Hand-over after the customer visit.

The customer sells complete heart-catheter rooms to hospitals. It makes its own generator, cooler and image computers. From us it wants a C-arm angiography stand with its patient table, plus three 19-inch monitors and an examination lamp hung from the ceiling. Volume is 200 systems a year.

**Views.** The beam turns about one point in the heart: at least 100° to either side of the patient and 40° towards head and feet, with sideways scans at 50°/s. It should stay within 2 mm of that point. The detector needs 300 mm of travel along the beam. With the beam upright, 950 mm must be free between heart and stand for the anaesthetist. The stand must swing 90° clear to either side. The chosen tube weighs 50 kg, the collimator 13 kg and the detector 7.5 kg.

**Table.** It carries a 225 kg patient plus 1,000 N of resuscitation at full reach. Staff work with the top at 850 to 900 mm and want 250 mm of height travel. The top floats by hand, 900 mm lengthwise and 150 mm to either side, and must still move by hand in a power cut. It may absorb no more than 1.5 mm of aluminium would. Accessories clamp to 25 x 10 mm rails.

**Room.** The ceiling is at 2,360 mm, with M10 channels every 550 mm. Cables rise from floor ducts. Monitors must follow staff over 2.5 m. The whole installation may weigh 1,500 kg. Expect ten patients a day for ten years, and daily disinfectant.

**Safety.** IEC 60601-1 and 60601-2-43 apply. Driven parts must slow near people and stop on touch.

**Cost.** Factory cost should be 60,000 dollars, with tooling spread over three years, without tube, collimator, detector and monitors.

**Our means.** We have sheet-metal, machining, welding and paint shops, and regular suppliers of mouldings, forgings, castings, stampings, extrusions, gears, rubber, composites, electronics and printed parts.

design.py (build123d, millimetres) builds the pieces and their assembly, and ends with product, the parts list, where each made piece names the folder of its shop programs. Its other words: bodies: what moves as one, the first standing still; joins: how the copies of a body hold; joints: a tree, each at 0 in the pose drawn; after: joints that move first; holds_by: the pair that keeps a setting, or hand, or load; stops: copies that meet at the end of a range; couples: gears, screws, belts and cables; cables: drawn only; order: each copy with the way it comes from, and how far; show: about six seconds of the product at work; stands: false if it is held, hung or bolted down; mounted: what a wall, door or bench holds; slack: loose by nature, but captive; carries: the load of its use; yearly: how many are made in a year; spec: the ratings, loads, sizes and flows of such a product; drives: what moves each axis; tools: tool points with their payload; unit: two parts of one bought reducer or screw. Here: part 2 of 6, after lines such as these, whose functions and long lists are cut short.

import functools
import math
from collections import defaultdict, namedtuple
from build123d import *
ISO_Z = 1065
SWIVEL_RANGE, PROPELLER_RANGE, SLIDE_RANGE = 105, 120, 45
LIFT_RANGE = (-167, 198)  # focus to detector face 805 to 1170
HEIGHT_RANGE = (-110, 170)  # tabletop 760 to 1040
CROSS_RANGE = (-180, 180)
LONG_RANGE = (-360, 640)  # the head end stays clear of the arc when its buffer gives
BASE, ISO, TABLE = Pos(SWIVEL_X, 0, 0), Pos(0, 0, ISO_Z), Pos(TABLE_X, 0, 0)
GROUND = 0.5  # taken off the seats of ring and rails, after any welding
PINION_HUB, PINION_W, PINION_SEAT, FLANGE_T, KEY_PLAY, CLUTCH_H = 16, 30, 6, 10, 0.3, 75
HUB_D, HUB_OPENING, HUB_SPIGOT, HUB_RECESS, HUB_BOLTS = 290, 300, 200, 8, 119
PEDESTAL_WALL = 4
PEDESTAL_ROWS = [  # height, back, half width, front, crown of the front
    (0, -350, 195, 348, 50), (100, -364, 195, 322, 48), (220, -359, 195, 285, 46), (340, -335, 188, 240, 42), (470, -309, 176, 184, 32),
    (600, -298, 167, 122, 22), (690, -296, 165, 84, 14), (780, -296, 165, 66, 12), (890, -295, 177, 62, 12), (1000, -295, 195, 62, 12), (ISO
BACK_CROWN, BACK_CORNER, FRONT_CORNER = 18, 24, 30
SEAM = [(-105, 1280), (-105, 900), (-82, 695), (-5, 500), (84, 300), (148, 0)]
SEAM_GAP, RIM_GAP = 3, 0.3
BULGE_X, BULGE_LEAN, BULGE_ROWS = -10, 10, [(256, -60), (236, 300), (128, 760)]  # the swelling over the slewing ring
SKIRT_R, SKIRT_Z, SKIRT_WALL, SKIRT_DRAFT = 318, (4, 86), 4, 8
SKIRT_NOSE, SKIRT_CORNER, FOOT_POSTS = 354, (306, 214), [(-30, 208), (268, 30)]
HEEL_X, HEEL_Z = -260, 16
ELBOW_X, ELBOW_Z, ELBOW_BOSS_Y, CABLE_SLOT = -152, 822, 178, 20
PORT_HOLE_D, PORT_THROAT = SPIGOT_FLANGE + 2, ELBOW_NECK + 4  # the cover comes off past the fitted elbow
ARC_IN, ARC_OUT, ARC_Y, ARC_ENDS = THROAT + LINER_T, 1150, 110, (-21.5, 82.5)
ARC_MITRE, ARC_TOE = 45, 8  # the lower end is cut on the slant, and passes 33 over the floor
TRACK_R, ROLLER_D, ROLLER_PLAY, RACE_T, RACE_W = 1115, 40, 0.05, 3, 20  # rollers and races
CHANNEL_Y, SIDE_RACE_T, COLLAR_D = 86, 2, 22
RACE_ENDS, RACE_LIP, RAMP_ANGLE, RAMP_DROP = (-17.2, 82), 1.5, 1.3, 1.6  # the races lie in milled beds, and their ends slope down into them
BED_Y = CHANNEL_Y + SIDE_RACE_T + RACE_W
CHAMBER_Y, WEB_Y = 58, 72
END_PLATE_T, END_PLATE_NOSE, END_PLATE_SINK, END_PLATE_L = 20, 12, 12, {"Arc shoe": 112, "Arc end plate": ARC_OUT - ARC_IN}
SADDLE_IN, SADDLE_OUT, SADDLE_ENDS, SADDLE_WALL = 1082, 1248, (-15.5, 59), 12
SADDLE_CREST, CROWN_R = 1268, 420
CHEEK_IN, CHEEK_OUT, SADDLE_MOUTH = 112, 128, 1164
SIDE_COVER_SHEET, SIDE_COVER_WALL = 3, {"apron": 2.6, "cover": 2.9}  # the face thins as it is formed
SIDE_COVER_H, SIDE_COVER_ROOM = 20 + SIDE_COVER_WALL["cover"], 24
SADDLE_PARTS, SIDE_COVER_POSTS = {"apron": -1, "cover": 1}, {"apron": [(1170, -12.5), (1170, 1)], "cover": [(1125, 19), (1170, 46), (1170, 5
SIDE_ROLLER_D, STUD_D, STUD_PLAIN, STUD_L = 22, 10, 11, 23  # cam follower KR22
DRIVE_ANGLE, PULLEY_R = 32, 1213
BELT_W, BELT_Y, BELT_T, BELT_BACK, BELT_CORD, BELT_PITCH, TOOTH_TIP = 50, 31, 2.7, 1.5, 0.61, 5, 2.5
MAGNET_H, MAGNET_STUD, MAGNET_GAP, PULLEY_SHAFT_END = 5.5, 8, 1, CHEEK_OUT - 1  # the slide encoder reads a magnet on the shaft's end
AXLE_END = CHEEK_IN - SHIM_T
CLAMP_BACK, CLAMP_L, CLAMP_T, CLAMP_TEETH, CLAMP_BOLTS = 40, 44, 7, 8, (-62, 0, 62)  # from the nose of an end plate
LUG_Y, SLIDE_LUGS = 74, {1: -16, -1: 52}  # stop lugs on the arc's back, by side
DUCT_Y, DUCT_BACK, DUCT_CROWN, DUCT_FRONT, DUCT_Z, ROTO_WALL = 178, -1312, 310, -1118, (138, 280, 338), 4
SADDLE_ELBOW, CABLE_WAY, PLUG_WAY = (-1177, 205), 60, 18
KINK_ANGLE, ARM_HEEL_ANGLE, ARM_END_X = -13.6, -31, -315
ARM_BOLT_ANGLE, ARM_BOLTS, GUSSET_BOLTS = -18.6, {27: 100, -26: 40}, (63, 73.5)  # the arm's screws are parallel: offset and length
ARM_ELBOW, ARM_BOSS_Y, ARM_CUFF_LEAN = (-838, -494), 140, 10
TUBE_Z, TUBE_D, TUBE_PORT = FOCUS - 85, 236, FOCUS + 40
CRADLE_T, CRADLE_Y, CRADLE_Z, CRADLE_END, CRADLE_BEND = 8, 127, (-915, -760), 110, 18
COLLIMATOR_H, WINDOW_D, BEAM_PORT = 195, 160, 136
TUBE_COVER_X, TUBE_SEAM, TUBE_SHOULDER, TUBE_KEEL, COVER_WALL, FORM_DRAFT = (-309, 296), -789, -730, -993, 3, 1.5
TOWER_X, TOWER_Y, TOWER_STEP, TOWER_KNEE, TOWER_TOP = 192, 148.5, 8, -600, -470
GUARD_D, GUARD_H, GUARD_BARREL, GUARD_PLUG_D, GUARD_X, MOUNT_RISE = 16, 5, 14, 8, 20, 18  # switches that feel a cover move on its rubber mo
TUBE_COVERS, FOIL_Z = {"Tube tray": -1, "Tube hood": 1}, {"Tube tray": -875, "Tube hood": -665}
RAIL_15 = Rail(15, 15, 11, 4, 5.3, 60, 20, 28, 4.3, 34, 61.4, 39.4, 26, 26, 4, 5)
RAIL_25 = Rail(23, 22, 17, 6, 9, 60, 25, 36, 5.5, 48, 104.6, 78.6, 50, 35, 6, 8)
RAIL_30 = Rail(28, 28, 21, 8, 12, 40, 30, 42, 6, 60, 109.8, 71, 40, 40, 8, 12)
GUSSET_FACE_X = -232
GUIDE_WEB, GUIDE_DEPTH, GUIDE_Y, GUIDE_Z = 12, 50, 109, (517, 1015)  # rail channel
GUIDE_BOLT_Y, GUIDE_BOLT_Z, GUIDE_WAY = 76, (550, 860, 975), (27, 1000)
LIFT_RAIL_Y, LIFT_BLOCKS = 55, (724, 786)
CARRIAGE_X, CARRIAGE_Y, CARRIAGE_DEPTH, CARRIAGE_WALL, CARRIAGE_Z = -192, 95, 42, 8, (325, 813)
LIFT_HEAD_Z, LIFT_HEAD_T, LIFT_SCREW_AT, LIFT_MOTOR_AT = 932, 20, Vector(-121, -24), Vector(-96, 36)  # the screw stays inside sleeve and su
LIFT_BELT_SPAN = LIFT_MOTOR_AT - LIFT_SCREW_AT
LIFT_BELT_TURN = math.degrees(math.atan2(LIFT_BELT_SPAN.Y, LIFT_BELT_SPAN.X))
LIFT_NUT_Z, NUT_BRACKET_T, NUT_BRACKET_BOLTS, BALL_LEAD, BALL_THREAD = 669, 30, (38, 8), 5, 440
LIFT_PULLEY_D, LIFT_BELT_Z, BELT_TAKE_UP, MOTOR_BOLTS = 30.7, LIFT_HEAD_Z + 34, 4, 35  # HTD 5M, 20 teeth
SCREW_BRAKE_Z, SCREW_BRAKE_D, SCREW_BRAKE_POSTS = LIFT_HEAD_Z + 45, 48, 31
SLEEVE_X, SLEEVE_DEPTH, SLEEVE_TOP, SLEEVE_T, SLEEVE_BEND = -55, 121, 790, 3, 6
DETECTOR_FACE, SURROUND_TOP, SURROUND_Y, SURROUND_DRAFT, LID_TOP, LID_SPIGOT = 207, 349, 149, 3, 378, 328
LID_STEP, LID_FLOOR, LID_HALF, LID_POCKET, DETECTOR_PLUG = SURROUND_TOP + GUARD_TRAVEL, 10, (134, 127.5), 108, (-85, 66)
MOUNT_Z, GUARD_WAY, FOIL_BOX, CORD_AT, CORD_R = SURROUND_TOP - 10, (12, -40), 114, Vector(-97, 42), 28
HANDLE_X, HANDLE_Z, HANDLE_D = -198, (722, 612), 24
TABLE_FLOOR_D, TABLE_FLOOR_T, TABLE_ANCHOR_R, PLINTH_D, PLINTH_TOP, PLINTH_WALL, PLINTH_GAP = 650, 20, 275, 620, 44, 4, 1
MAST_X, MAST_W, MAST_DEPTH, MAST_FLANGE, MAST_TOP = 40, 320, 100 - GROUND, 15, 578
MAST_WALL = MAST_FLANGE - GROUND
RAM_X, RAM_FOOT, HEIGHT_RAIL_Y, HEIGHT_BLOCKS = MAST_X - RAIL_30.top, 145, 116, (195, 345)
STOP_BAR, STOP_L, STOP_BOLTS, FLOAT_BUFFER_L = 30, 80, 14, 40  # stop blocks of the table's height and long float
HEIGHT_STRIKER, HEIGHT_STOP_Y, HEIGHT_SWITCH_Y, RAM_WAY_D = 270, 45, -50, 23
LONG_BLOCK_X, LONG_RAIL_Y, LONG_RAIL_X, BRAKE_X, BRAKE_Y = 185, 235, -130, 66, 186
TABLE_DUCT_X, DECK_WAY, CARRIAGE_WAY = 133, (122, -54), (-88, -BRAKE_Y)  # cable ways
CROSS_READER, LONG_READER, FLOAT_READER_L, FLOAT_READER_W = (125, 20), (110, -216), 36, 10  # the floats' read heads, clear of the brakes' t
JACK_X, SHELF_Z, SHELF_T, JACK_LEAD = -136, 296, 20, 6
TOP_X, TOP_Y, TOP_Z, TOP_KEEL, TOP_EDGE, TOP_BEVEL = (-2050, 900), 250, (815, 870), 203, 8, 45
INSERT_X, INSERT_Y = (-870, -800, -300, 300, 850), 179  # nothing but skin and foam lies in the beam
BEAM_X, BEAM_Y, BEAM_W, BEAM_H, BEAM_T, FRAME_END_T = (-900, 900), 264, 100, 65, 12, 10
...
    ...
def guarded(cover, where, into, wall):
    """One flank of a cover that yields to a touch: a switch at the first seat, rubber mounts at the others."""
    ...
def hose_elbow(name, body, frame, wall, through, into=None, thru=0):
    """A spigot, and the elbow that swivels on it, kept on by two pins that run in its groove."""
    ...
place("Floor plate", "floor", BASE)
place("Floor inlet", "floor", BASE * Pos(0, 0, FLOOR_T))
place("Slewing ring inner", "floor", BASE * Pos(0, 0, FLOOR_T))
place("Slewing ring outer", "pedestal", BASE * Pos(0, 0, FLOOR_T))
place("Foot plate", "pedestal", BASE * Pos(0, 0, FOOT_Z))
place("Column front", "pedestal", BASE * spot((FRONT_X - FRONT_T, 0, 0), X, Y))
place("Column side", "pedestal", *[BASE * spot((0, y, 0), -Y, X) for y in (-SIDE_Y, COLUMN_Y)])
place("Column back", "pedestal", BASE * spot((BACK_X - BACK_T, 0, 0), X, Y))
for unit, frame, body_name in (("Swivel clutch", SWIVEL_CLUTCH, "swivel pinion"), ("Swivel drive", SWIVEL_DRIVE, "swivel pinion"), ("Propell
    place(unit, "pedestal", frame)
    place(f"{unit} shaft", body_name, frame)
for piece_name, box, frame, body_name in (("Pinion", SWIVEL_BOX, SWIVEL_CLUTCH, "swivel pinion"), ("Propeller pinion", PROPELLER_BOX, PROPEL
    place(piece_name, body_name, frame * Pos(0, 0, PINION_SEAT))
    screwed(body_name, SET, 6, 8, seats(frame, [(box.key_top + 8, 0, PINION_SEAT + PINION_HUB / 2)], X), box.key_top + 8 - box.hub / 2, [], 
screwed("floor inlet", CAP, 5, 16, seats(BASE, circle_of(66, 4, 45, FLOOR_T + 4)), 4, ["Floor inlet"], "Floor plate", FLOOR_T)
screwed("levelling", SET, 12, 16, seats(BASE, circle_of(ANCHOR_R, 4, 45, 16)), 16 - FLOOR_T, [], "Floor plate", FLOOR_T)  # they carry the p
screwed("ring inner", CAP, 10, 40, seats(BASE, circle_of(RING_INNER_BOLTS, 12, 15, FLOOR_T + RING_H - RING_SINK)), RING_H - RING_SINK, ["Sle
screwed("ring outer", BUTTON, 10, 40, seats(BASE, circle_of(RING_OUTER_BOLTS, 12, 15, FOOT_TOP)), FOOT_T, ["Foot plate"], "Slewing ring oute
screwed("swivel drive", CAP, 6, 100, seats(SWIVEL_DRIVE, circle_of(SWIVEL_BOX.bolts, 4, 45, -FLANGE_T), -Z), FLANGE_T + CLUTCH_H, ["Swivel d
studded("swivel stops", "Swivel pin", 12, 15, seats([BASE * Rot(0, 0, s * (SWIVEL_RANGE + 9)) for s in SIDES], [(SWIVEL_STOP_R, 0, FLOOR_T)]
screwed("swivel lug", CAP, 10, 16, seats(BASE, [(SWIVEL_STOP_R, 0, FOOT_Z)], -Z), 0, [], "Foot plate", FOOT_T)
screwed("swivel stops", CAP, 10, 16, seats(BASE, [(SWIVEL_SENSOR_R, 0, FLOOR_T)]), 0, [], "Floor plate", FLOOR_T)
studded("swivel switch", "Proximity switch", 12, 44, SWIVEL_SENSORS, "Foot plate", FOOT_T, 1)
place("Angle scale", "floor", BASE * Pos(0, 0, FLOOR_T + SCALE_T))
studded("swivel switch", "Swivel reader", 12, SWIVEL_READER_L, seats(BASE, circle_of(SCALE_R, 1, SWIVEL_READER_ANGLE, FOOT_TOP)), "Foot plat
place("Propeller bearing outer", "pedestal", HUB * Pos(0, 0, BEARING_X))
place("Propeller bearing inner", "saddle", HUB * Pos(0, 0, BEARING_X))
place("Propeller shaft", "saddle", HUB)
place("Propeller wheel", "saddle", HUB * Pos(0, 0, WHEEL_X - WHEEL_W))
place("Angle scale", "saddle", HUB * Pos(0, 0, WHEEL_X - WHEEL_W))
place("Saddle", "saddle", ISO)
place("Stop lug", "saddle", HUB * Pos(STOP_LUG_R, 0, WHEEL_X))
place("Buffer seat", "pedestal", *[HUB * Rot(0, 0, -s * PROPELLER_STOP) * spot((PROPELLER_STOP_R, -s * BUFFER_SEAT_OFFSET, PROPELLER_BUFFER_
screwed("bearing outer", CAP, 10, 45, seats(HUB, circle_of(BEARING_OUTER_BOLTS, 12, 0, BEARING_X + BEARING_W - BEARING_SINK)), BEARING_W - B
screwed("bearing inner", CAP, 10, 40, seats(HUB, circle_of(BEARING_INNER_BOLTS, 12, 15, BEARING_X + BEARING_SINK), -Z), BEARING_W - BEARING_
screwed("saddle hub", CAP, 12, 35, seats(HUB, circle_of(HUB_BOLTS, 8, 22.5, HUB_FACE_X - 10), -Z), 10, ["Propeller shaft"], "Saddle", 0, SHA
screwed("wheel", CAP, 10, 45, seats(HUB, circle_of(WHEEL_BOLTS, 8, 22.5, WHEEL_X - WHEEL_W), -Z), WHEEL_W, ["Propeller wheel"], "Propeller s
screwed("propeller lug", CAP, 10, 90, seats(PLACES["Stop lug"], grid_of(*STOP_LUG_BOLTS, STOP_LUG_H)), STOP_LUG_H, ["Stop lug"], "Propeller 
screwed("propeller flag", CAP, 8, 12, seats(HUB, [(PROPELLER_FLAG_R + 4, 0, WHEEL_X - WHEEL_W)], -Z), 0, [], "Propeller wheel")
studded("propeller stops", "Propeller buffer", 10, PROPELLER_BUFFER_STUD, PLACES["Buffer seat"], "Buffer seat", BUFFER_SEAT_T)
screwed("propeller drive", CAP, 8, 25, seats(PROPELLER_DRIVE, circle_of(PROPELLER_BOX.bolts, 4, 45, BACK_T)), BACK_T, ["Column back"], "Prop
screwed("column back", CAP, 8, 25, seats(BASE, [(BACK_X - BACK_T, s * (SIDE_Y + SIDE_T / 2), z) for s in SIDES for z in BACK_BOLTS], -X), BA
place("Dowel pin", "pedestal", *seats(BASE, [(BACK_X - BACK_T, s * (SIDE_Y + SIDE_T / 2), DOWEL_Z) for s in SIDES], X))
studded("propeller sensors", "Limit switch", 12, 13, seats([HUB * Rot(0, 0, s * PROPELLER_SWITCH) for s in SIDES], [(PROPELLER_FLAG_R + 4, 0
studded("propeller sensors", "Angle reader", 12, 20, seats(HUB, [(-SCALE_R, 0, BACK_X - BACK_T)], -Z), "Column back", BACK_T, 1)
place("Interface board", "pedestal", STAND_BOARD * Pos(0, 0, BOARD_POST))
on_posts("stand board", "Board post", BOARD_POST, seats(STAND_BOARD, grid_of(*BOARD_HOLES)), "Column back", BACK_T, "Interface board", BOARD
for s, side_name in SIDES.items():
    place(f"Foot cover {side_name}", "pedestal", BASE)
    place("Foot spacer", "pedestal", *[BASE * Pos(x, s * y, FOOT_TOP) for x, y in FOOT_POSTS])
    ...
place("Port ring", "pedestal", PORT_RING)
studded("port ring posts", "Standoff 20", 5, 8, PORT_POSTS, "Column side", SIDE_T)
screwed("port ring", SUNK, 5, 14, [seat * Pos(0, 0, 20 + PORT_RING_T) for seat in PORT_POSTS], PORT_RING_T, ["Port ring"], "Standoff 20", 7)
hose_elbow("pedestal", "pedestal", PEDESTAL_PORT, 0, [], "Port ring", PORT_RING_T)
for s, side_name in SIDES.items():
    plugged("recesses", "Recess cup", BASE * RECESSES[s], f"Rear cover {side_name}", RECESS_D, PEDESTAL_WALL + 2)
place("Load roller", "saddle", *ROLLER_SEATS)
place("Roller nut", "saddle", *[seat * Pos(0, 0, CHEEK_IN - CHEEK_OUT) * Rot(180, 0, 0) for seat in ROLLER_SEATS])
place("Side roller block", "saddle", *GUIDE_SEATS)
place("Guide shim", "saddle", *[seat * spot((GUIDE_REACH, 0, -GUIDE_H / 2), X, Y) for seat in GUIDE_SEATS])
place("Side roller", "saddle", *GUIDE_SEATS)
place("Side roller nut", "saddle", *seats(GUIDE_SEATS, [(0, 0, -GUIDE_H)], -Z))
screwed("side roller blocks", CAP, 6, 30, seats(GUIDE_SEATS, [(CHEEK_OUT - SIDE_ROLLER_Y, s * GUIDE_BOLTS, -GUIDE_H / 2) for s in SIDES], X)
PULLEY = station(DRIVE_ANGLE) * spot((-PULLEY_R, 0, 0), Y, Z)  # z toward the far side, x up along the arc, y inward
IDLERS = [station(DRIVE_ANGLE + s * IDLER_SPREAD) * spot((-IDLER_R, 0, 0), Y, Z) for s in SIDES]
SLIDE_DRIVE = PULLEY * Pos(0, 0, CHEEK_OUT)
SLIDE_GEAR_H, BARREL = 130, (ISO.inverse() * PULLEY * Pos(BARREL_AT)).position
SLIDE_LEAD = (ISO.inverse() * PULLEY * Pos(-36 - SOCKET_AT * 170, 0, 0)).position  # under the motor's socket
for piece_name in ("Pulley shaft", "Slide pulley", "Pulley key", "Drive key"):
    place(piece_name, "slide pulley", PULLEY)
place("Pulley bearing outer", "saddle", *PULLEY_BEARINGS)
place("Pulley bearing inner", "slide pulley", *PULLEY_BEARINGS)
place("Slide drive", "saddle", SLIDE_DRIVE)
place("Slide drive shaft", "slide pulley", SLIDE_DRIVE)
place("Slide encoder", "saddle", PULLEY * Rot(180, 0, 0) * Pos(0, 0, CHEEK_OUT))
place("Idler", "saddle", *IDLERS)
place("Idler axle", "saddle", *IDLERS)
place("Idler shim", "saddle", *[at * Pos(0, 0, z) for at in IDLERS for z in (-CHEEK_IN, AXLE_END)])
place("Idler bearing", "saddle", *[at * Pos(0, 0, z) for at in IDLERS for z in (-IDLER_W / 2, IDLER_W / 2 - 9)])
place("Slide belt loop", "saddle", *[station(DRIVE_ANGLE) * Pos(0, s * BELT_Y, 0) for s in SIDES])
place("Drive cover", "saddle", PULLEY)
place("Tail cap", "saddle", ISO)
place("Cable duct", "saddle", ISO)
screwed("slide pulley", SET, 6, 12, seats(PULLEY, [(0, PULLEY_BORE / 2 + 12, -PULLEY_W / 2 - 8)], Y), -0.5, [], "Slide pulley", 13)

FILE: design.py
screwed("slide drive", CAP, 6, 25, seats(SLIDE_DRIVE, [(-45, 37, FLANGE_T), (0, 48, FLANGE_T), (42, 42, FLANGE_T), (45, -8, FLANGE_T)]), FLANGE_T, ["Slide drive"], "Saddle", CHEEK_OUT - CHEEK_IN)
studded("encoder magnet", "Encoder magnet", 6, MAGNET_STUD, seats(PULLEY, [(0, 0, -PULLEY_SHAFT_END)], -Z), "Pulley shaft")
screwed("slide encoder", CAP, 4, 12, seats(PULLEY, [(s * 30, 0, -CHEEK_OUT - 4) for s in SIDES], -Z), 4, ["Slide encoder"], "Saddle", CHEEK_OUT - CHEEK_IN)
on_posts("drive cover", "Standoff 45", 45, seats(SLIDE_DRIVE, [(s * 24, s * 24, SLIDE_GEAR_H) for s in SIDES]), "Slide drive", 0, "Drive cover", ROTO_WALL)
bushed("tail cap", seats(station(SADDLE_ENDS[0]), [(-1186, s * 60, 0) for s in SIDES], -Z), "Tail cap", "Saddle", SADDLE_WALL, 260)
DUCT_SEATS = [station(13) * spot((-saddle_back(60), s * 60, 0), Vector(-2, s * (saddle_back(59) - saddle_back(61)), 0)) for s in SIDES]
bushed("cable duct", DUCT_SEATS, "Cable duct", "Saddle", SADDLE_WALL + 2, 110)
for s, side_name in SIDES.items():
    screwed("idlers", SUNK, 8, 30, seats(IDLERS, [(0, 0, s * CHEEK_OUT)], Z * s), CHEEK_OUT - AXLE_END, ["Saddle"], "Idler axle")
    studded("slide stops", "Stop pin", 12, 15, seats(station(SLIDE_LUGS[s] + s * (SLIDE_RANGE + 1.3)), [(-ARC_OUT - 14.5, s * CHEEK_IN, 0)], Y * -s), "Saddle", CHEEK_OUT - CHEEK_IN)
    studded("slide switches", "Proximity switch", 12, 44, seats(station(SLIDE_LUGS[s] + s * (SLIDE_RANGE - 0.3)), [(-ARC_OUT - 8, s * CHEEK_OUT, 0)], Y * s), "Saddle", CHEEK_OUT - CHEEK_IN, 1)
    for part_name, posts in SIDE_COVER_POSTS.items():
        cover_name = f"Saddle {part_name} {side_name}"
        place(cover_name, "saddle", ISO)
        on_posts(cover_name, "Standoff 20", 20, [station(a) * spot((-r, s * CHEEK_OUT, 0), Y * s) for r, a in posts], "Saddle", 0, cover_name, SIDE_COVER_WALL[part_name])
SADDLE_PORTS = {s: ISO * spot((SADDLE_ELBOW[0], s * DUCT_Y, SADDLE_ELBOW[1]), Y * s, -Z) for s in SIDES}
for s, side_name in SIDES.items():
    hose_elbow(side_name, "saddle", SADDLE_PORTS[s], ROTO_WALL, ["Cable duct"])

# ---------------------------------------------------------------- arc, lower arm and tube
for piece_name in ("Arc", "Arc liner", "Lower arm", "Arm liner", "Gusset", "Tube cradle", "Tube tray", "Tube hood", "Rail channel", "Lift cover"):
    place(piece_name, "arc", ISO)
place("Inner race", "arc", *[ISO * Pos(0, s * (BED_Y - RACE_W / 2), 0) for s in SIDES])
place("Outer race", "arc", *PLACES["Inner race"])
place("Side race", "arc", *[station(sum(RACE_ENDS) / 2) * spot((0, s * CHANNEL_Y, 0), Y * s, X) for s in SIDES])
place("Slide belt", "arc", *[ISO * Pos(0, s * BELT_Y, 0) for s in SIDES])
END_PLATES = {  # x outward along the arc's end face
    "Arc shoe": station(ARC_ENDS[0]) * Pos(-ARC_IN - ARC_TOE, 0, 0) * Rot(0, ARC_MITRE, 0) * spot((0, 0, 0), -Z, -X), "Arc end plate": station(ARC_ENDS[1]) * spot((-ARC_IN, 0, 0), Z, -X)}
for (piece_name, frame), rows in zip(END_PLATES.items(), ((62, 82), (20, 72))):
    clamp_seat = frame * Pos(END_PLATE_L[piece_name] - CLAMP_BACK, 0, END_PLATE_T + BELT_BACK)
    place(piece_name, "arc", frame)
    place("Belt clamp", "arc", clamp_seat)
    screwed(piece_name, CAP, 8, 20, seats(frame, [(u, s * WEB_Y, END_PLATE_T - END_PLATE_SINK) for s in SIDES for u in rows]), END_PLATE_T - END_PLATE_SINK, [piece_name], "Arc", sunk=END_PLATE_SINK)
    screwed("belt clamps", BUTTON, 6, 25, seats(clamp_seat, [(0, y, CLAMP_T) for y in CLAMP_BOLTS]), CLAMP_T + BELT_BACK, ["Belt clamp"], piece_name, END_PLATE_T)
screwed("belt jacks", SET, 8, 16, seats(END_PLATES["Arc end plate"], [(44, s * WEB_Y, 16) for s in SIDES]), 16 - END_PLATE_T, [], "Arc end plate", END_PLATE_T)  # they push the plate out to tension the belts
for off, length in ARM_BOLTS.items():
    grip = length - 22
    screwed("Lower arm", CAP, 10, length, seats(station(ARM_BOLT_ANGLE), [(-math.sqrt(ARC_IN ** 2 - off ** 2) - grip, s * WEB_Y, off) for s in SIDES], -X), grip, ["Arc"], "Lower arm", sunk=ARC_OUT - ARC_IN - grip)
screwed("Gusset", SUNK, 10, 120, seats([station(a) for a in GUSSET_BOLTS], [(-ARC_OUT, s * WEB_Y, 0) for s in SIDES], -X), ARC_OUT - ARC_IN, ["Arc"], "Gusset")
for s, side_name in SIDES.items():
    screwed(f"{side_name} slide lug", CAP, 10, 16, seats(station(SLIDE_LUGS[s]), [(-ARC_OUT, s * LUG_Y, 0)], -X), 0, [], "Arc")
ARM_PORT = ISO * spot((ARM_ELBOW[0], ARM_BOSS_Y, ARM_ELBOW[1]), Y, Vector(-sin(ARM_CUFF_LEAN), 0, -cos(ARM_CUFF_LEAN)))
hose_elbow("arm", "arc", ARM_PORT, 0, [], "Lower arm")
place("Beam window", "arc", ISO * Pos(0, 0, TOWER_TOP))
place("X ray tube", "arc", ISO * Pos(0, 0, TUBE_Z))
place("Collimator", "arc", ISO * Pos(0, 0, TUBE_PORT))
place("Dose meter", "arc", ISO * Pos(0, 0, TUBE_PORT + COLLIMATOR_H))
screwed("cradle", CAP, 12, 30, seats(ISO, [(ARM_END_X + CRADLE_T, s * 76, z) for s in SIDES for z in (-888, -785)], X), CRADLE_T, ["Tube cradle"], "Lower arm")
screwed("collimator", CAP, 6, 20, seats(ISO, grid_of(88, 50, TUBE_PORT + FLANGE_T)), FLANGE_T, ["Collimator"], "X ray tube")
screwed("dose meter", CAP, 4, 25, seats(ISO, grid_of(62, 62, TUBE_PORT + COLLIMATOR_H + 18)), 18, ["Dose meter"], "Collimator")
for s in SIDES:
    screwed("tube", BUTTON, 10, 25, seats(ISO, [(x, s * CRADLE_Y, TUBE_Z + z) for x in (-60, 70) for z in (-22, 22)], Y * s), CRADLE_T, ["Tube cradle"], "X ray tube")
    for cover_name, way in TUBE_COVERS.items():
        wall_seats = seats(ISO, [(x, s * (TOWER_Y - MOUNT_RISE * tan(FORM_DRAFT)), TUBE_SEAM + way * MOUNT_RISE) for x in (way * GUARD_X, -150, 95)], Vector(0, s * cos(FORM_DRAFT), way * sin(FORM_DRAFT)))
        guarded(cover_name, wall_seats, "Tube cradle", CRADLE_T + 1)
for (cover_name, way), (x, y, end) in zip(TUBE_COVERS.items(), ((55, TOWER_Y, TUBE_COVER_X[1]), (0, TOWER_Y - TOWER_STEP, TOWER_X))):
    lean = abs(FOIL_Z[cover_name] - TUBE_SEAM) * tan(FORM_DRAFT) + COVER_WALL
    for at, out, along in (((x, -y), -Y, X), ((x, y), Y, X), ((end, 0), X, -Y)):  # both flanks and the free end
        seat = ISO * spot(Vector(*at, FOIL_Z[cover_name]) - out * lean, -out * cos(FORM_DRAFT) - Z * way * sin(FORM_DRAFT), along)
        FIXINGS[cover_name + " foils"].append((*place("Tube foil", "arc", seat), seat, 15))

# ---------------------------------------------------------------- detector lift
GUIDE_BED_X = GUSSET_FACE_X + GUIDE_WEB
CARRIAGE_FACE_X = CARRIAGE_X + CARRIAGE_WALL
LIFT_SCREW, LIFT_MOTOR = (ISO * Pos(at + Z * LIFT_HEAD_Z) for at in (LIFT_SCREW_AT, LIFT_MOTOR_AT))
LIFT_NUT = ISO * Pos(LIFT_SCREW_AT + Z * LIFT_NUT_Z)
for piece_name in ("Lift carriage", "Column sleeve", "Detector lid", "Detector surround"):
    place(piece_name, "detector", ISO)
place("Flat detector", "detector", ISO * Pos(0, 0, LID_SPIGOT))
place("Scatter grid", "detector", ISO * Pos(0, 0, LID_SPIGOT - 80))
place("Nut bracket", "detector", LIFT_NUT)
place("Ball nut", "detector", LIFT_NUT)
place("Lift head", "arc", ISO * Pos(0, 0, LIFT_HEAD_Z))
place("Screw bearing", "arc", LIFT_SCREW)
place("Screw bearing sleeve", "lift screw", LIFT_SCREW)
place("Ball screw", "lift screw", LIFT_SCREW)
place("Lift motor", "arc", LIFT_MOTOR)
place("Lift motor shaft", "lift rotor", LIFT_MOTOR)
place("Lift pulley", "lift screw", ISO * Pos(LIFT_SCREW_AT + Z * LIFT_BELT_Z))
place("Lift pulley", "lift rotor", ISO * Pos(LIFT_MOTOR_AT + Z * LIFT_BELT_Z))
place("Lift belt", "arc", ISO * Pos(LIFT_SCREW_AT + LIFT_BELT_SPAN / 2 + Z * LIFT_BELT_Z) * Rot(0, 0, LIFT_BELT_TURN))
SCREW_BRAKE = ISO * Pos(LIFT_SCREW_AT + Z * SCREW_BRAKE_Z)
place("Screw brake", "arc", SCREW_BRAKE)
place("Screw brake hub", "lift screw", SCREW_BRAKE)
place("Lift key", "lift screw", PLACES["Lift pulley"][0], SCREW_BRAKE * Pos(0, 0, 10))
place("Lift key", "lift rotor", PLACES["Lift pulley"][1])
on_posts("screw brake", "Standoff 25", 25, seats(LIFT_SCREW, [(s * SCREW_BRAKE_POSTS, 0, LIFT_HEAD_T) for s in SIDES]), "Lift head", 0, "Screw brake", 4)
GUIDE_MID = sum(GUIDE_Z) / 2
guideway("Lift", RAIL_15, GUIDE_Z[1] - GUIDE_Z[0], [ISO * spot((GUIDE_BED_X, s * LIFT_RAIL_Y, GUIDE_MID), X, Z) for s in SIDES], "arc", "Rail channel", GUIDE_WEB, [z - GUIDE_MID for z in LIFT_BLOCKS], "detector", "Lift carriage", CARRIAGE_WALL, 12)
screwed("lift pulleys", SET, 4, 6, seats(PLACES["Lift pulley"], [(0, 11, 0)], Y), 11 - LIFT_PULLEY_D / 2, [], "Lift pulley", 11)
screwed("rail channel", SUNK, 8, 30, seats(ISO, [(GUIDE_BED_X, s * GUIDE_BOLT_Y, z) for s in SIDES for z in GUIDE_BOLT_Z], X), GUIDE_WEB, ["Rail channel"], "Gusset")
screwed("lift head", CAP, 8, 30, seats(ISO, [(GUSSET_FACE_X, y, LIFT_HEAD_Z + LIFT_HEAD_T / 2) for y in (-22, 0, 22)], -X), GUIDE_WEB, ["Rail channel"], "Lift head")
screwed("screw bearing", CAP, 4, 20, seats(LIFT_SCREW, circle_of(22, 4, 45, -FLANGE_T), -Z), FLANGE_T, ["Screw bearing"], "Lift head", LIFT_HEAD_T)
screwed("lift motor", CAP, 5, 30, seats(LIFT_MOTOR, circle_of(MOTOR_BOLTS, 4, 45, LIFT_HEAD_T)), LIFT_HEAD_T, [], "Lift motor", 7)
screwed("ball nut", CAP, 5, 20, seats(LIFT_NUT, circle_of(19, 4, 45, -FLANGE_T), -Z), FLANGE_T, ["Ball nut"], "Nut bracket")
screwed("nut bracket", CAP, 6, 20, seats(LIFT_NUT, [(CARRIAGE_FACE_X + 12 - LIFT_SCREW_AT.X, y, NUT_BRACKET_T / 2 + z) for y, z, _ in grid_of(*NUT_BRACKET_BOLTS)], X), 12, ["Nut bracket"], "Lift carriage", CARRIAGE_WALL)
LIFT_STRIKER = 716
studded("lift striker", "End stop", 8, 8, seats(ISO, [(CARRIAGE_X, 0, LIFT_STRIKER)], -X), "Lift carriage", CARRIAGE_WALL)
studded("lift stop", "End stop", 8, 8, seats(ISO, [(GUIDE_BED_X, 0, LIFT_STRIKER + LIFT_RANGE[0] - STOP_D - OVERRUN)], X), "Rail channel", GUIDE_WEB)
studded("lift buffer", "Rubber buffer", 8, 12, seats(LIFT_SCREW, [(-41, 12, 0)], -Z), "Lift head", LIFT_HEAD_T)
screwed("detector lid", SUNK, 8, 25, seats(ISO, [(CARRIAGE_X, y, LID_TOP - 14) for y in (-68, -32, 32, 68)], -X), CARRIAGE_WALL, ["Lift carriage"], "Detector lid")
screwed("detector", CAP, 6, 20, seats(ISO, grid_of(55, 118, LID_SPIGOT - 8), -Z), 8, ["Flat detector"], "Detector lid")
screwed("grid", CAP, 4, 12, seats(ISO, grid_of(100, 100, LID_SPIGOT - 85), -Z), 5, ["Scatter grid"], "Flat detector")
studded("drape stud", "Drape stud", 5, 8, seats(ISO, [(105, 6 - SURROUND_Y, LID_TOP - 8)], -Y), "Detector lid")
place("Guard foil", "detector", ISO * Pos(0, 0, DETECTOR_FACE + COVER_WALL))
for s in SIDES:
    guarded("Detector surround", seats(ISO, [(x, s * (SURROUND_Y - (SURROUND_TOP - MOUNT_Z) * tan(SURROUND_DRAFT)), MOUNT_Z) for x in (0, -70, 70)], Vector(0, s * cos(SURROUND_DRAFT), -sin(SURROUND_DRAFT))), "Detector lid", LID_HALF[1] - LID_POCKET)
    sleeve_seats = seats(ISO, [(-166, s * CARRIAGE_Y, z) for z in (452, 750)], Y * s)
    screwed("column sleeve", BUTTON, 3, 12, sleeve_seats, CARRIAGE_WALL, ["Lift carriage"], "Column sleeve", SLEEVE_T)
    place("Screw cap", "detector", sleeve_seats[0])
    flank = ISO * spot((HANDLE_X, s * (GUIDE_Y - (HANDLE_X - GUSSET_FACE_X) * tan(FORM_DRAFT)), 0), Vector(sin(FORM_DRAFT), s * cos(FORM_DRAFT), 0), Z) * Pos(0, 0, COVER_WALL)
    place("Handle", "arc", flank * Pos(HANDLE_Z[0], 0, 0))
    screwed("handles", CAP, 5, 20, seats(flank, [(z, 0, 9) for z in HANDLE_Z]), 9 + COVER_WALL, ["Handle", "Lift cover"], "Rail channel", 9, sunk=70)
    screwed("lift cover", BUTTON, 5, 10, seats(flank, [(960, 0, 0)]), COVER_WALL, ["Lift cover"], "Rail channel", 9)

# ---------------------------------------------------------------- table
JACK, JACK_NUT = TABLE * Pos(JACK_X, 0, TABLE_FLOOR_T), TABLE * Pos(JACK_X, 0, SHELF_Z)
for piece_name in ("Table floor plate", "Mast"):
    place(piece_name, "floor", TABLE)
place("Plinth", "floor", *[TABLE * Rot(0, 0, turn) * Pos(0, RIM_GAP, 0) for turn in (180, 0)])
place("Floor connector", "floor", TABLE * Pos(TABLE_DUCT_X, 0, TABLE_FLOOR_T))
place("Table drive", "floor", JACK)
place("Table screw", "table screw", JACK)
place("Table nut", "ram", JACK_NUT)
place("Ram", "ram", TABLE)
place("Nut shelf", "ram", TABLE * Pos(0, 0, SHELF_Z))
place("Deck", "ram", TABLE * Pos(0, 0, DECK_Z))
place("Cross carriage", "cross carriage", TABLE * Pos(0, 0, CROSS_Z))

for piece_name in ("Tabletop", "Beam near", "Beam far", "Frame end"):
    place(piece_name, "top", TABLE)
place("Tabletop cap", "top", TABLE * spot((TOP_X[0], 0, TOP_Z[1]), (-cos(TOP_BEVEL), 0, -sin(TOP_BEVEL)), Y))
place("Mattress", "top", TABLE * Pos(0, 0, TOP_Z[1]))
HEAD_SIDE = Vector(MATTRESS_HEAD[0], -MATTRESS_HEAD[1]).normalized()
place("Vent eyelet", "top", TABLE * spot((MATTRESS_X[0], MATTRESS_HEAD[1] - MATTRESS_Y, TOP_Z[1]), HEAD_SIDE.cross(Z) + Z * tan(MATTRESS_DRAFT), HEAD_SIDE) * Pos(*EYELET_AT))
HEIGHT_RAIL_L, CROSS_RAIL_L, LONG_RAIL_L = 550, 576, 1530  # the long blocks stay on their rails when a buffer gives
HEIGHT_MID = MAST_TOP - 3 - HEIGHT_RAIL_L / 2
guideway("Height", RAIL_30, HEIGHT_RAIL_L, [TABLE * spot((MAST_X, s * HEIGHT_RAIL_Y, HEIGHT_MID), -X, Z) for s in SIDES], "floor", "Mast", MAST_WALL, [z - HEIGHT_MID for z in HEIGHT_BLOCKS], "ram", "Ram", MAST_WALL, 25)
guideway("Cross", RAIL_25, CROSS_RAIL_L, [TABLE * spot((s * CROSS_RAIL_X, 0, CROSS_Z), -Z, Y) for s in SIDES], "cross carriage", "Cross carriage", CROSS_T, (-CROSS_BLOCK_Y, CROSS_BLOCK_Y), "ram", "Deck", DECK_T, 20, 6.5)
HEIGHT_STOPS = [HEIGHT_STRIKER + end + s * (STOP_L + OVERRUN) for s, end in zip(SIDES, HEIGHT_RANGE)]
stop_block("height striker", TABLE * spot((RAM_X, HEIGHT_STOP_Y, HEIGHT_STRIKER), X, Z), "Ram", MAST_WALL)
for joint_name, z in zip(("lower stop", "upper stop"), HEIGHT_STOPS):
    stop_block(joint_name, TABLE * spot((MAST_X, HEIGHT_STOP_Y, z), -X, Z), "Mast", MAST_WALL)
HEIGHT_SWITCHES = seats(TABLE, [(MAST_X + MAST_WALL, HEIGHT_SWITCH_Y, HEIGHT_STRIKER + end + s * (CAP_HEAD[10] / 2 + 0.5)) for s, end in zip(SIDES, HEIGHT_RANGE)], X)
studded("height switches", "Proximity switch", 12, 44, HEIGHT_SWITCHES, "Mast", MAST_WALL, 1)
screwed("height flag", CAP, 10, 16, seats(TABLE, [(RAM_X, HEIGHT_SWITCH_Y, HEIGHT_STRIKER)], X), 0, [], "Ram", MAST_WALL)
studded("cross striker", "Striker pin", 12, 15, seats(TABLE, [(CROSS_STOP_X, 0, DECK_Z + DECK_T)]), "Deck", DECK_T)
studded("cross stops", "End stop", 8, 8, seats(TABLE, [(CROSS_STOP_X, -end - s * (BUFFER_D + STOP_D) / 2, CROSS_Z) for s, end in zip(SIDES, CROSS_RANGE)], -Z), "Cross carriage", CROSS_T)
LONG_STRIKER = TABLE * Pos(0, BRAKE_Y, CROSS_Z + CROSS_T)
stop_block("long striker", LONG_STRIKER, "Cross carriage", CROSS_T)
studded("long buffers", "Float buffer", 8, 10, [LONG_STRIKER * spot((s * STOP_L / 2, 0, STOP_BAR / 2), X * s) for s in SIDES], "Stop block")
for s, end in zip(SIDES, LONG_RANGE):
    stop_block("long stops", TABLE * spot((-end - s * (STOP_L + FLOAT_BUFFER_L), BRAKE_Y, BEAM_Z), -Z, X), "Beam far", BEAM_T - GROUND)
screwed("table connector", CAP, 5, 16, seats(PLACES["Floor connector"], circle_of(66, 4, 45, 4)), 4, ["Floor connector"], "Table floor plate", TABLE_FLOOR_T)
screwed("table drive", CAP, 8, 25, seats(JACK, grid_of(55, 32, FLANGE_T)), FLANGE_T, ["Table drive"], "Table floor plate", TABLE_FLOOR_T)
screwed("table nut", CAP, 6, 30, seats(JACK_NUT, circle_of(30, 4, 45, SHELF_T)), SHELF_T, ["Nut shelf"], "Table nut", 14)
BRAKES = [TABLE * Pos(BRAKE_X, 0, DECK_Z + DECK_T) * Rot(0, 0, 90), TABLE * Pos(0, -BRAKE_Y, CROSS_Z + CROSS_T)]
place("Float brake", "ram", BRAKES[0])
place("Float brake", "cross carriage", BRAKES[1])
for joint_name, brake, plate, grip in zip(("cross brake", "long brake"), BRAKES, ("Deck", "Cross carriage"), (DECK_T, CROSS_T)):
    screwed(joint_name, CAP, 6, 30, seats(brake, [(s * 35, 0, -grip) for s in SIDES], -Z), grip, [plate], "Float brake")
FLOAT_READERS = [TABLE * Pos(*CROSS_READER, DECK_Z + DECK_T) * Rot(0, 0, 90), TABLE * Pos(*LONG_READER, CROSS_Z + CROSS_T)]
place("Float reader", "ram", FLOAT_READERS[0])
place("Float reader", "cross carriage", FLOAT_READERS[1])
for joint_name, reader, plate, grip in zip(("cross reader", "long reader"), FLOAT_READERS, ("Deck", "Cross carriage"), (DECK_T, CROSS_T)):
    screwed(joint_name, CAP, 4, 25, seats(reader, [(s * 10, 0, -grip) for s in SIDES], -Z), grip, [plate], "Float reader", 8)
place("Cross scale", "cross carriage", TABLE * spot((CROSS_READER[0], CROSS_READER[1] - sum(CROSS_RANGE) / 2, CROSS_Z), -Z, Y))
place("Long scale", "top", TABLE * spot((LONG_READER[0] - sum(LONG_RANGE) / 2, LONG_READER[1], BEAM_Z), -Z, X))
TABLE_BOARD = TABLE * spot((MAST_X + MAST_WALL, 0, 300), X, Y)
place("Interface board", "floor", TABLE_BOARD * Pos(0, 0, BOARD_POST))
on_posts("table board", "Board post", BOARD_POST, seats(TABLE_BOARD, grid_of(*BOARD_HOLES)), "Mast", MAST_WALL, "Interface board", BOARD_T, 3)
on_posts("plinth", "Standoff 20", 20, seats(TABLE, grid_of(232, 130, TABLE_FLOOR_T)), "Table floor plate", TABLE_FLOOR_T, "Plinth", PLINTH_WALL)
for s, side_name in SIDES.items():
    half_turn = TABLE * Rot(0, 0, 90 + 90 * s)
    beam = f"Beam {side_name}"
    guideway("Long", RAIL_25, LONG_RAIL_L, [TABLE * spot((LONG_RAIL_X, s * LONG_RAIL_Y, BEAM_Z), -Z, X)], "top", beam, BEAM_T - GROUND, (-LONG_BLOCK_X - LONG_RAIL_X, LONG_BLOCK_X - LONG_RAIL_X), "cross carriage", "Cross carriage", CROSS_T, 20, 6.5)
    place("Beam bar", "top", TABLE * Pos(0, s * (BEAM_Y + BEAM_BAR_T / 2), 0))
    screwed("tabletop", SUNK, 10, 65, seats(TABLE, [(x, s * INSERT_Y, TOP_Z[1]) for x in INSERT_X]), TOP_Z[1] - TOP_Z[0], ["Tabletop"], beam, BEAM_T - GROUND)
    screwed("frame end", SUNK, 5, 20, seats(TABLE, [(BEAM_X[1] + FRAME_END_T, s * (BEAM_Y - BEAM_T / 2), BEAM_Z + z) for z in (12, 52)], X), FRAME_END_T, ["Frame end"], beam)
    place("Side rail", "top", TABLE * spot((sum(SIDE_RAIL_X) / 2, s * SIDE_RAIL_Y, SIDE_RAIL_Z), Y * s, X))
    place("Rail spacer", "top", *seats(TABLE, [(x, s * FRAME_Y, SIDE_RAIL_Z) for x in RAIL_POSTS], Y * s))
    screwed("side rails", SUNK, 6, 30, seats(TABLE, [(x, s * (SIDE_RAIL_Y + SIDE_RAIL_T), SIDE_RAIL_Z) for x in RAIL_POSTS], Y * s), SIDE_RAIL_Y + SIDE_RAIL_T - FRAME_Y, ["Side rail"], "Beam bar", BEAM_BAR_T)
    place(f"Base cover {side_name}", "floor", half_turn * Pos(0, -BASE_COVER_Y, 0))
    place(f"Sleeve cover {side_name}", "ram", half_turn * Pos(0, -SLEEVE_COVER_Y, 0))
    place("Carriage cover", "cross carriage", half_turn * Pos(0, -CROSS_Y - SHEET_T, 0))
    place(f"Head cover {side_name}", "ram", TABLE * Pos(0, s * (DECK_Y + SHEET_T), 0))
    on_posts("base covers", "Standoff 35", 35, seats(TABLE, [(MAST_X + x, s * MAST_W / 2, z) for x in (25, 85) for z in (90, 265)], Y * s), "Mast", MAST_FLANGE, f"Base cover {side_name}", SHEET_T)
    on_posts("sleeve covers", "Standoff 25", 25, seats(TABLE, [(RAM_X - 50, s * MAST_W / 2, z) for z in (590, 665)], Y * s), "Ram", MAST_FLANGE, f"Sleeve cover {side_name}", SHEET_T)
    screwed("head covers", BUTTON, 5, 10, seats(TABLE, [(x, s * (DECK_Y + SHEET_T), DECK_Z + DECK_T / 2) for x in (-260, 10, 280)], Y * s), SHEET_T, [f"Head cover {side_name}"], "Deck")
    cover_seats = seats(TABLE, [(x, s * (CROSS_Y + SHEET_T), CROSS_Z + CROSS_T / 2) for x in (-200, 200)], Y * s)
    screwed("carriage covers", BUTTON, 5, 10, cover_seats, SHEET_T, ["Carriage cover"], "Cross carriage")
    place("Screw cap", "cross carriage", *cover_seats)
    place("Base shield", "floor", TABLE * Pos(0, s * (BASE_COVER_Y + SHEET_T / 2), 0))
plugged("head cover plug", "Blanking plug", TABLE * spot((DECK_X[0] - 3, 30, 640), -X), "Head cover far", GUARD_PLUG_D, SHEET_T)
RAIL_FACE = SIDE_RAIL_Y + SIDE_RAIL_T
place("Control module", "top", *[TABLE * Pos(x, -RAIL_FACE, SIDE_RAIL_Z) for x in CONTROL_X])
place("Stop button", "top", TABLE * Pos(STOP_BUTTON_X, -RAIL_FACE, SIDE_RAIL_Z))
place("Review console", "top", TABLE * Pos(CONSOLE_X, -RAIL_FACE, SIDE_RAIL_Z))
SCREEN_CLAMP = TABLE * Pos(SCREEN_X, RAIL_FACE, SIDE_RAIL_Z)
place("Screen clamp", "top", SCREEN_CLAMP)
place("Screen post", "top", SCREEN_CLAMP * Pos(0, POST_Y, 0))
place("Tube plug", "top", SCREEN_CLAMP * Pos(0, POST_Y, POST_FOOT))
place("Touch screen", "top", SCREEN_CLAMP * Pos(POST_REACH, POST_Y, POST_RISE))
for piece_name, s in (("Screen clamp", 1), ("Control module", -1), ("Stop button", -1), ("Review console", -1)):
    screwed("rail clamps", SET, 6, 8, seats(PLACES[piece_name], [(x, -s * SIDE_RAIL_T / 2, -SIDE_RAIL_H / 2 - 8) for x in (-14, 14)], -Z), -1.5, [], piece_name, (JAW_H - SIDE_RAIL_H) / 2 - JAW_PLAY)
screwed("touch screen", SET, 6, 8, seats(PLACES["Touch screen"], [(0, POST_D / 2 + 8, 15)], Y), 1, [], "Touch screen", 7.5)
screwed("screen post", SET, 6, 8, seats(SCREEN_CLAMP, [(0, POST_Y + POST_D / 2 + 8, 5)], Y), 0, [], "Screen clamp", 8.5)
JUNCTION = TABLE * spot((BASE_COVER_X, *JUNCTION_AT), X, Y)
place("Junction box", "floor", JUNCTION)
screwed("junction box", BUTTON, 5, 10, seats(JUNCTION, grid_of(50, 90, -SHEET_T), -Z), SHEET_T, ["Base cover near"], "Junction box")
place("Foot switch", "floor", TABLE * Pos(350, 430, 0))

# ---------------------------------------------------------------- monitors
CEILING_RAILS = [Pos(sum(CEILING_RAIL_X) / 2, y, CEILING_Z) * Rot(0, 0, turn) for y, turn in zip(CEILING_RAIL_Y, (0, 180))]
BRIDGE_BEAMS = [Pos(MONITOR_AT[0] + s * BRIDGE_GAUGE / 2, sum(CEILING_RAIL_Y) / 2, CEILING_Z + TROLLEY_Z[0]) * Rot(0, 0, 90 * s) for s in SIDES]
HANGER = Pos(*MONITOR_AT, CEILING_Z + 2 * TROLLEY_Z[0] - HANGER_T)
MONITORS = Pos(*MONITOR_AT, 0) * Rot(0, 0, MONITOR_TURN)
CEILING_L = CEILING_RAIL_X[1] - CEILING_RAIL_X[0]
place("Ceiling rail", "floor", *CEILING_RAILS)
OUTLET = CEILING_RAILS[1] * Pos(*OUTLET_AT)
place("Ceiling outlet", "floor", OUTLET)
place("Bridge beam", "bridge", *BRIDGE_BEAMS)
place("Hanger plate", "hanger", HANGER)
for track, length, frames, body_name, load, grip, inside in (("Ceiling rail", CEILING_L, CEILING_RAILS, "bridge", "Bridge beam", TRACK_WALL, True), ("Bridge beam", BRIDGE_L, BRIDGE_BEAMS, "hanger", "Hanger plate", HANGER_T, False)):
    trolleys = [at * Pos((at.inverse() * MONITORS).position.X, TROLLEY_Y, 0) for at in frames]
    place("Trolley", body_name, *trolleys)
    place("Trolley roller", body_name, *seats(trolleys, [(s * TROLLEY_ROLLERS, 0, TRACK_ROLLER_Z) for s in SIDES], -Y))
    place("Trolley nut", body_name, *seats(trolleys, [(s * TROLLEY_ROLLERS, TROLLEY_T, TRACK_ROLLER_Z) for s in SIDES], Y))
    guides = seats(trolleys, [(s * TROLLEY_GUIDES, TROLLEY_T / 2, TROLLEY_Z[1]) for s in SIDES])  # they run on the track's upper lip
    place("Trolley guide", body_name, *guides)
    for seat in guides:
        tap("Trolley", seat * Pos(0, 0, -STUD_PLAIN - 1), STUD_D, STUD_L - STUD_PLAIN - 1, pitch=1)
    screwed(load, CAP, 8, grip + 20, seats(trolleys, [(s * (BRIDGE_GAUGE + TRACK_W) / 2, TROLLEY_T / 2, TROLLEY_Z[0] - grip) for s in SIDES], -Z), grip, [load], "Trolley", sunk=(TRACK_H - grip) * inside, lock=inside)
    studded(f"{track} stops", "End stop", 8, 8, seats(frames, [(s * (length / 2 - TRACK_STOP), 0, TRACK_ROLLER_Z) for s in SIDES], Y), track, TRACK_WEB)
TRAVEL_RANGE, BRIDGE_RANGE = ([middle - at + s * (length / 2 - TRACK_STOP - TROLLEY_ROLLERS - (STOP_D + ROLLER_D) / 2) for s in SIDES] for middle, at, length in zip((sum(CEILING_RAIL_X) / 2, sum(CEILING_RAIL_Y) / 2), MONITOR_AT, (CEILING_L, BRIDGE_L)))
RAIL_TRAY, BRIDGE_TRAY = CEILING_RAILS[1], BRIDGE_BEAMS[1]
TRAYS = {"Rail tray": CEILING_L, "Bridge tray": BRIDGE_L}
CHAINS = []  # its fixed clamp, its towed clamp, and the middle of its bend

for tray, frame, track, towed, tow_at, travel, wall in (("Rail tray", RAIL_TRAY, "Ceiling rail", "Bridge beam", BRIDGE_TRAY * Pos(0, -TRACK_W / 2), TRAVEL_RANGE, TRACK_WALL), ("Bridge tray", BRIDGE_TRAY, "Bridge beam", "Hanger plate", HANGER, BRIDGE_RANGE, HANGER_T)):
    place(tray, body_of(track), frame)
    count = int(TRAYS[tray] // TRAY_PITCH)
    for seat in seats(frame, [((k - count / 2) * TRAY_PITCH, -TRACK_W - TRAY_T, TRAY_BOLT_Z) for k in range(count + 1)], -Y):
        note_hole(tray, seat, TRAY_HOLE_D, TRAY_T)
        tap(track, seat * Pos(0, 0, -TRAY_T), 4, TRAY_SCREW_L - TRAY_WASHER_T - TRAY_T, thru=4)
        FIXINGS[tray].append((*place("Washer screw M4x10", body_of(track), seat), seat, TRAY_SCREW_L))
    tow_x, way = (frame.inverse() * tow_at).position.X, round(frame.x_axis.direction.dot(X + Y))
    fixed_x = tow_x + way * sum(travel) / 2
    place("Tow arm", body_of(towed), frame * Pos(tow_x, 0, 0))
    screwed(tray + " tow", CAP, 5, 12, seats(frame, [(tow_x, y, TROLLEY_Z[0] + TOW_T) for y in TOW_BOLTS]), TOW_T, ["Tow arm"], towed, wall)
    CHAINS.append((cleat(tray + " cleats", frame * spot((fixed_x, CHAIN_Y, TRAY_FLOOR + CHAIN_D / 2), Z, X * -way), -1, tray, TRAY_T, body_of(track)),
                   cleat(tray + " tow cleats", frame * spot((tow_x, CHAIN_TOW_Y, TRAY_FLOOR + CHAIN_LIFT + CHAIN_D / 2), Z, X * way), 1, "Tow arm", TOW_T, body_of(towed)),
                   frame * Pos((fixed_x + tow_x) / 2 - way * ((travel[1] - travel[0]) / 4 + CHAIN_SPARE + CHAIN_R), CHAIN_Y - CHAIN_R, TRAY_FLOOR + CHAIN_D / 2)))
BRIDGE_CLEATS = [cleat("Bridge tray cleats", BRIDGE_TRAY * spot((x, CHAIN_Y, TRAY_FLOOR + CHAIN_D / 2), Z, -X), -1, "Bridge tray", TRAY_T, "bridge") for x in (1140, 570)]
OUTRIGGER_CLEATS = [cleat("hanger cleats", HANGER * spot((x, 0, -CHAIN_D / 2), Z, -X), 1, "Hanger plate", HANGER_T, "hanger") for x in HANGER_CLEATS[::-1]]
place("Ceiling column", "hanger", HANGER)
place("Column slide", "column slide", HANGER)
LAMP = HANGER * Pos(0, LAMP_Y, 0)
LAMP_PIVOTS = [spot(at, way) for at, way in zip(LAMP_JOINTS, (Z, Z, Y))]
for piece_name, body_name in (("Lamp", "hanger"), ("Lamp arm", "lamp arm"), ("Lamp spring arm", "lamp spring arm"), ("Lamp head", "lamp head")):
    place(piece_name, body_name, LAMP)
clip_seats = [at * spot((x, -TRACK_W, -14), -Y, X) for at in CEILING_RAILS for x in (-1375, 0, 1375)]
place("Rail clip", "floor", *clip_seats)
screwed("rail clips", BUTTON, 5, 10, seats(clip_seats, [(0, 0, 5)]), 5, ["Rail clip"], "Ceiling rail", 4)
for piece_name in ("Column head", "Monitor upright", "Monitor bar"):
    place(piece_name, "monitors", MONITORS)
place("Grab frame", "monitors", MONITORS * Pos(0, -GRAB_D / 2, 0))
place("Monitor", "monitors", *[MONITORS * Pos(k * (MONITOR_W + 1), 0, MONITOR_Z) for k in (-1, 0, 1)])
screwed("ceiling column", CAP, 8, 20, seats(HANGER, grid_of(98, 98, -FLANGE_T), -Z), FLANGE_T, ["Ceiling column"], "Hanger plate", HANGER_T)
screwed("lamp", CAP, 8, 20, seats(PLACES["Lamp"], circle_of(46, 4, 45, -FLANGE_T), -Z), FLANGE_T, ["Lamp"], "Hanger plate", HANGER_T)
screwed("monitor upright", CAP, 8, 20, seats(MONITORS, [(s * 60, BAR_D + UPRIGHT_WALL, NECK_Z + z) for s in SIDES for z in (20, 60)], Y), UPRIGHT_WALL, ["Monitor upright"], "Column head")
screwed("monitors", CAP, 4, 12, seats(PLACES["Monitor"], [(x, BAR_WALL, z) for x, z, _ in grid_of(VESA / 2, VESA / 2)], Y), BAR_WALL, ["Monitor bar"], "Monitor", sunk=BAR_D - BAR_WALL)
screwed("grab frame", CAP, 4, 8, seats(MONITORS, [(x, BAR_WALL, MONITOR_Z + z) for x, z, _ in grid_of(GRAB_X, VESA / 2)], Y), BAR_WALL, ["Monitor bar"], "Grab frame", GRAB_WALL + 1, BAR_D - BAR_WALL)
studded("frame knobs", "Frame knob", 6, 6, [MONITORS * spot((s * (GRAB_X + GRAB_D / 2), -GRAB_D / 2, MONITOR_Z + 15), X * s) for s in SIDES], "Grab frame", GRAB_WALL + 1)
VIDEO_BOX = MONITORS * spot(VIDEO_AT, Y, X)
place("Video box", "monitors", VIDEO_BOX)
screwed("video box", CAP, 4, 8, seats(VIDEO_BOX, [(s * 84, -20, 4) for s in SIDES]), 4, ["Video box"], "Monitor bar", BAR_WALL)


# ================================================================ the skin: formed and moulded covers
def pedestal_section(z, wall):
    """The near half of the pedestal's plan at height z: crowned back, flat side, crowned front."""
    _, back, half, front, crown = faired(PEDESTAL_ROWS, z)
    lean = [math.hypot(1, (b - a) / 2) for a, b in zip(faired(PEDESTAL_ROWS, z - 1), faired(PEDESTAL_ROWS, z + 1))]
    side, ends = half - wall * lean[2], []
    for x, way, rise, less in ((back, 1, BACK_CROWN, wall * lean[1]), (front, -1, crown, wall * lean[3])):
        r = (half ** 2 + rise ** 2) / (2 * (rise * cos(FORM_DRAFT) - half * sin(FORM_DRAFT)))
        ends.append([(x + way * (r * cos(FORM_DRAFT) - math.sqrt((r - less) ** 2 - (y + r * sin(FORM_DRAFT)) ** 2)), -y) for y in (0, side / 2, side)])
    (a, b, c), (d, e, f) = ends
    return Pos(0, 0, z) * outline(a, Via(*b), (*c, BACK_CORNER - wall), (*f, FRONT_CORNER - wall), Via(*e), d)


@functools.cache
def pedestal_body(wall=0, bulge=False, boss=False):
    """The near half of the pedestal, or of the room inside its wall."""
    with BuildPart() as body:
        loft([pedestal_section(z, wall) for z in (*range(0, 961, 40), 985, 1005, 1025, 1045, ISO_Z)])
        revolve(pedestal_section(ISO_Z, wall), Axis((0, 0, ISO_Z), (-1, 0, 0)), 90)
        drafted_foot = Plane(Rot(-2, 0, 0)).offset(1)
        split(bisect_by=drafted_foot)
        if bulge:
            low, mid, high = [(r - wall * lean, z) for (r, z), lean in zip(BULGE_ROWS, (1, 1.01, 1.05))]
            swelling = Pos(BULGE_X, 0, 0) * Rot(0, -BULGE_LEAN, 0) * Rot(0, 0, -135) * Solid.revolve(SIDE * outline((60, low[1]), low, Via(*mid), high, (60, high[1])), 90, Axis.Z)
            add(swelling.split(drafted_foot.offset(55), Keep.TOP))
            fillet(body.edges(Select.NEW).filter_by(lambda e: (e @ 0.5).Z > 70), 10 + wall)
        if boss:
            with Locations(spot((ELBOW_X, wall - ELBOW_BOSS_Y, ELBOW_Z), Y)):
                Cone(66 - wall * tan(22.5), 106 - wall * tan(22.5), 40, align=(Align.CENTER, Align.CENTER, Align.MIN))
            fillet(body.edges(Select.NEW), 3 + wall)
    return body.part


def seam_line(shift):
    top, knee, a, waist, b, foot = [(x + shift, z) for x, z in SEAM]
    return top, knee, Via(*a), waist, Via(*b), foot


def cover_trim(end):
    """What is left of a pedestal cover in side view."""
    low = SKIRT_Z[1] + 2
    if end == "Rear":
        return (outline((-420, SEAM[0][1]), *seam_line(-SEAM_GAP / 2), (-420, 0)) - outline((-430, -10), (400, -10), (400, low), (HEEL_X, low, 25), (HEEL_X, HEEL_Z), (-430, HEEL_Z))).face()
    foot = oblong(-430, 410, -10, low)
    return (outline((400, SEAM[0][1]), *seam_line(SEAM_GAP / 2), (400, 0)) - foot).face()


def elbow_keyhole():
    with BuildSketch() as keyhole:
        with Locations((ELBOW_X, ELBOW_Z)):
            Circle(PORT_HOLE_D / 2)
            Rectangle(PORT_HOLE_D, PORT_THROAT, align=(Align.MIN, Align.CENTER))
    return keyhole.face()


def pedestal_form(end, side, wall=0):
    body = pedestal_body(wall, end == "Rear", end == "Rear" and side < 0)
    return body if side < 0 else body.mirror(Plane.XZ)

def pedestal_cover(end, side):
    with BuildPart() as cover:
        add(pedestal_form(end, side))
        add(pedestal_form(end, side, PEDESTAL_WALL), mode=CUT)
        prism(cover_trim(end), SIDE, side * RIM_GAP, side * 300, KEEP)
        if end == "Front":
            rod(HUB_OPENING, 20, 100, (0, 0, ISO_Z), X, CUT)
        elif side < 0:
            prism(elbow_keyhole(), SIDE, -200, -100, CUT)
        screw_holes(cover, f"{end} cover {SIDES[side]}")
    return cover.part


def make_rear_cover_near():
    return pedestal_cover("Rear", -1)


def make_rear_cover_far():
    return pedestal_cover("Rear", 1)


def make_front_cover_near():  # parted on the centre line
    return pedestal_cover("Front", -1)


def make_front_cover_far():
    return pedestal_cover("Front", 1)


def foot_form(wall=0):
    x, y = SKIRT_CORNER
    plan = outline((SKIRT_R * cos(55), SKIRT_R * sin(55)), Via(-SKIRT_R, 0), (SKIRT_R * cos(55), -SKIRT_R * sin(55), 200), (x, -y, 40), Via(SKIRT_NOSE, 0), (x, y, 40))
    plan = plan.fillet_2d(200, [max(plan.vertices(), key=lambda v: v.Y)])
    with BuildPart() as form:
        prism(inset(plan, wall / cos(SKIRT_DRAFT)), PLAN, SKIRT_Z[0], SKIRT_Z[1] - wall, taper=SKIRT_DRAFT)
        fillet(form.edges().group_by(Axis.Z)[-1], 12 - wall)
    return form.part


def foot_window():
    return both_sides((-262, 60, 20), (-250, 152, 11), (-100, 166, 50), (100, 166, 50), (248, 152, 11))


def foot_cover(side):  # in halves, which come off sideways
    with BuildPart() as cover:
        add(foot_form())
        add(foot_form(SKIRT_WALL), mode=CUT)
        prism(foot_window(), PLAN, 0, 100, CUT)
        split(bisect_by=Plane(Y * side * RIM_GAP, z_dir=Y * side))
        screw_holes(cover, f"Foot cover {SIDES[side]}")
    return cover.part


def make_foot_cover_near():
    return foot_cover(-1)


def make_foot_cover_far():
    return foot_cover(1)


def saddle_cover_form(side, part, wall=0):
    less = math.degrees(wall / SADDLE_MOUTH)
    plan = sector(SADDLE_IN + wall, SADDLE_OUT - 4 - wall, SADDLE_ENDS[0] + less, SADDLE_ENDS[1] - less, 16 - wall)
    with BuildPart() as form:
        prism(plan, SIDE, side * (CHEEK_OUT + RIM_GAP), side * (CHEEK_OUT + 20 + (0 if wall else SIDE_COVER_WALL[part])), taper=3)
        fillet(form.edges().group_by(Axis.Y)[0 if side < 0 else -1], 10 - wall)
    return form.part


def gearbox_notch():
    return Rot(0, 0, -DRIVE_ANGLE) * oblong(-SADDLE_OUT - 30, 60 - PULLEY_R, -56, 56, 7)


def saddle_cover(side, part="cover"):  # parted behind the duct, so that both parts come off the cables
    with BuildPart() as cover:
        add(saddle_cover_form(side, part))
        add(saddle_cover_form(side, part, SIDE_COVER_SHEET), mode=CUT)
        rod(CABLE_WAY, -200, 200, (SADDLE_ELBOW[0], 0, SADDLE_ELBOW[1]), Y, CUT)
        if side > 0:
            rod(PLUG_WAY, 140, 200, SLIDE_LEAD, Y, CUT)
            prism(gearbox_notch(), SIDE, 0, 200, CUT)
        split(bisect_by=PLAN.offset(SADDLE_ELBOW[1] + RIM_GAP * SADDLE_PARTS[part]), keep=Keep.TOP if part == "cover" else Keep.BOTTOM)
        screw_holes(cover, f"Saddle {part} {SIDES[side]}")
    return cover.part


def make_saddle_cover_near():
    return saddle_cover(-1)


def make_saddle_cover_far():
    return saddle_cover(1)


def make_saddle_apron_near():
    return saddle_cover(-1, "apron")


def make_saddle_apron_far():
    return saddle_cover(1, "apron")


def crown(y, wall=0, *corner):
    return (saddle_back(y) - wall, y, *corner), Via(saddle_back(y / 2) - wall, y / 2), (SADDLE_CREST - wall, 0)


@functools.cache
def saddle_envelope(more=0):
    """The room that the saddle and its side covers take; the duct is shaped to it."""
    y, edge = CHEEK_OUT + SIDE_COVER_ROOM + more, saddle_back(CHEEK_OUT) + more
    with BuildPart() as room:
        curved(both_sides((1000, y), (edge, y, 5 + more), *crown(CHEEK_OUT, -more)), 0, 45)
    return room.part


def hollow_moulding(piece, form, wall=ROTO_WALL):
    SHELLS[piece] = form(0) - form(wall)
    add(SHELLS[piece])


def duct_yoke(w=0):
    low, shoulder, crest = DUCT_Z
    yoke = outline((-DUCT_Y, low, 18), (-125, low, 50), Via(0, 190), (125, low, 50), (DUCT_Y, low, 18), (DUCT_Y, shoulder, 18), (125, shoulder, 60), Via(0, crest), (-125, shoulder, 60), (-DUCT_Y, shoulder, 18))
    with BuildPart() as form:
        prism(inset(yoke, w), END, DUCT_BACK - 10, DUCT_FRONT - w)
        rod(2 * (DUCT_CROWN - w), 100, 400, (DUCT_BACK + DUCT_CROWN, 0, 0), mode=KEEP)
        fillet(form.faces().sort_by(Axis.X)[0].edges(), 16 - w)
        fillet(form.faces().sort_by(Axis.X)[-1].edges(), 6 - w)
    return form.part


def duct_form(w=0):
    with BuildPart() as form:
        add(duct_yoke(w))
        add(saddle_envelope(w), mode=CUT)
        if w:  # the melt pools in the corners
            fillet(form.edges(Select.NEW), 1.5)
    return form.part
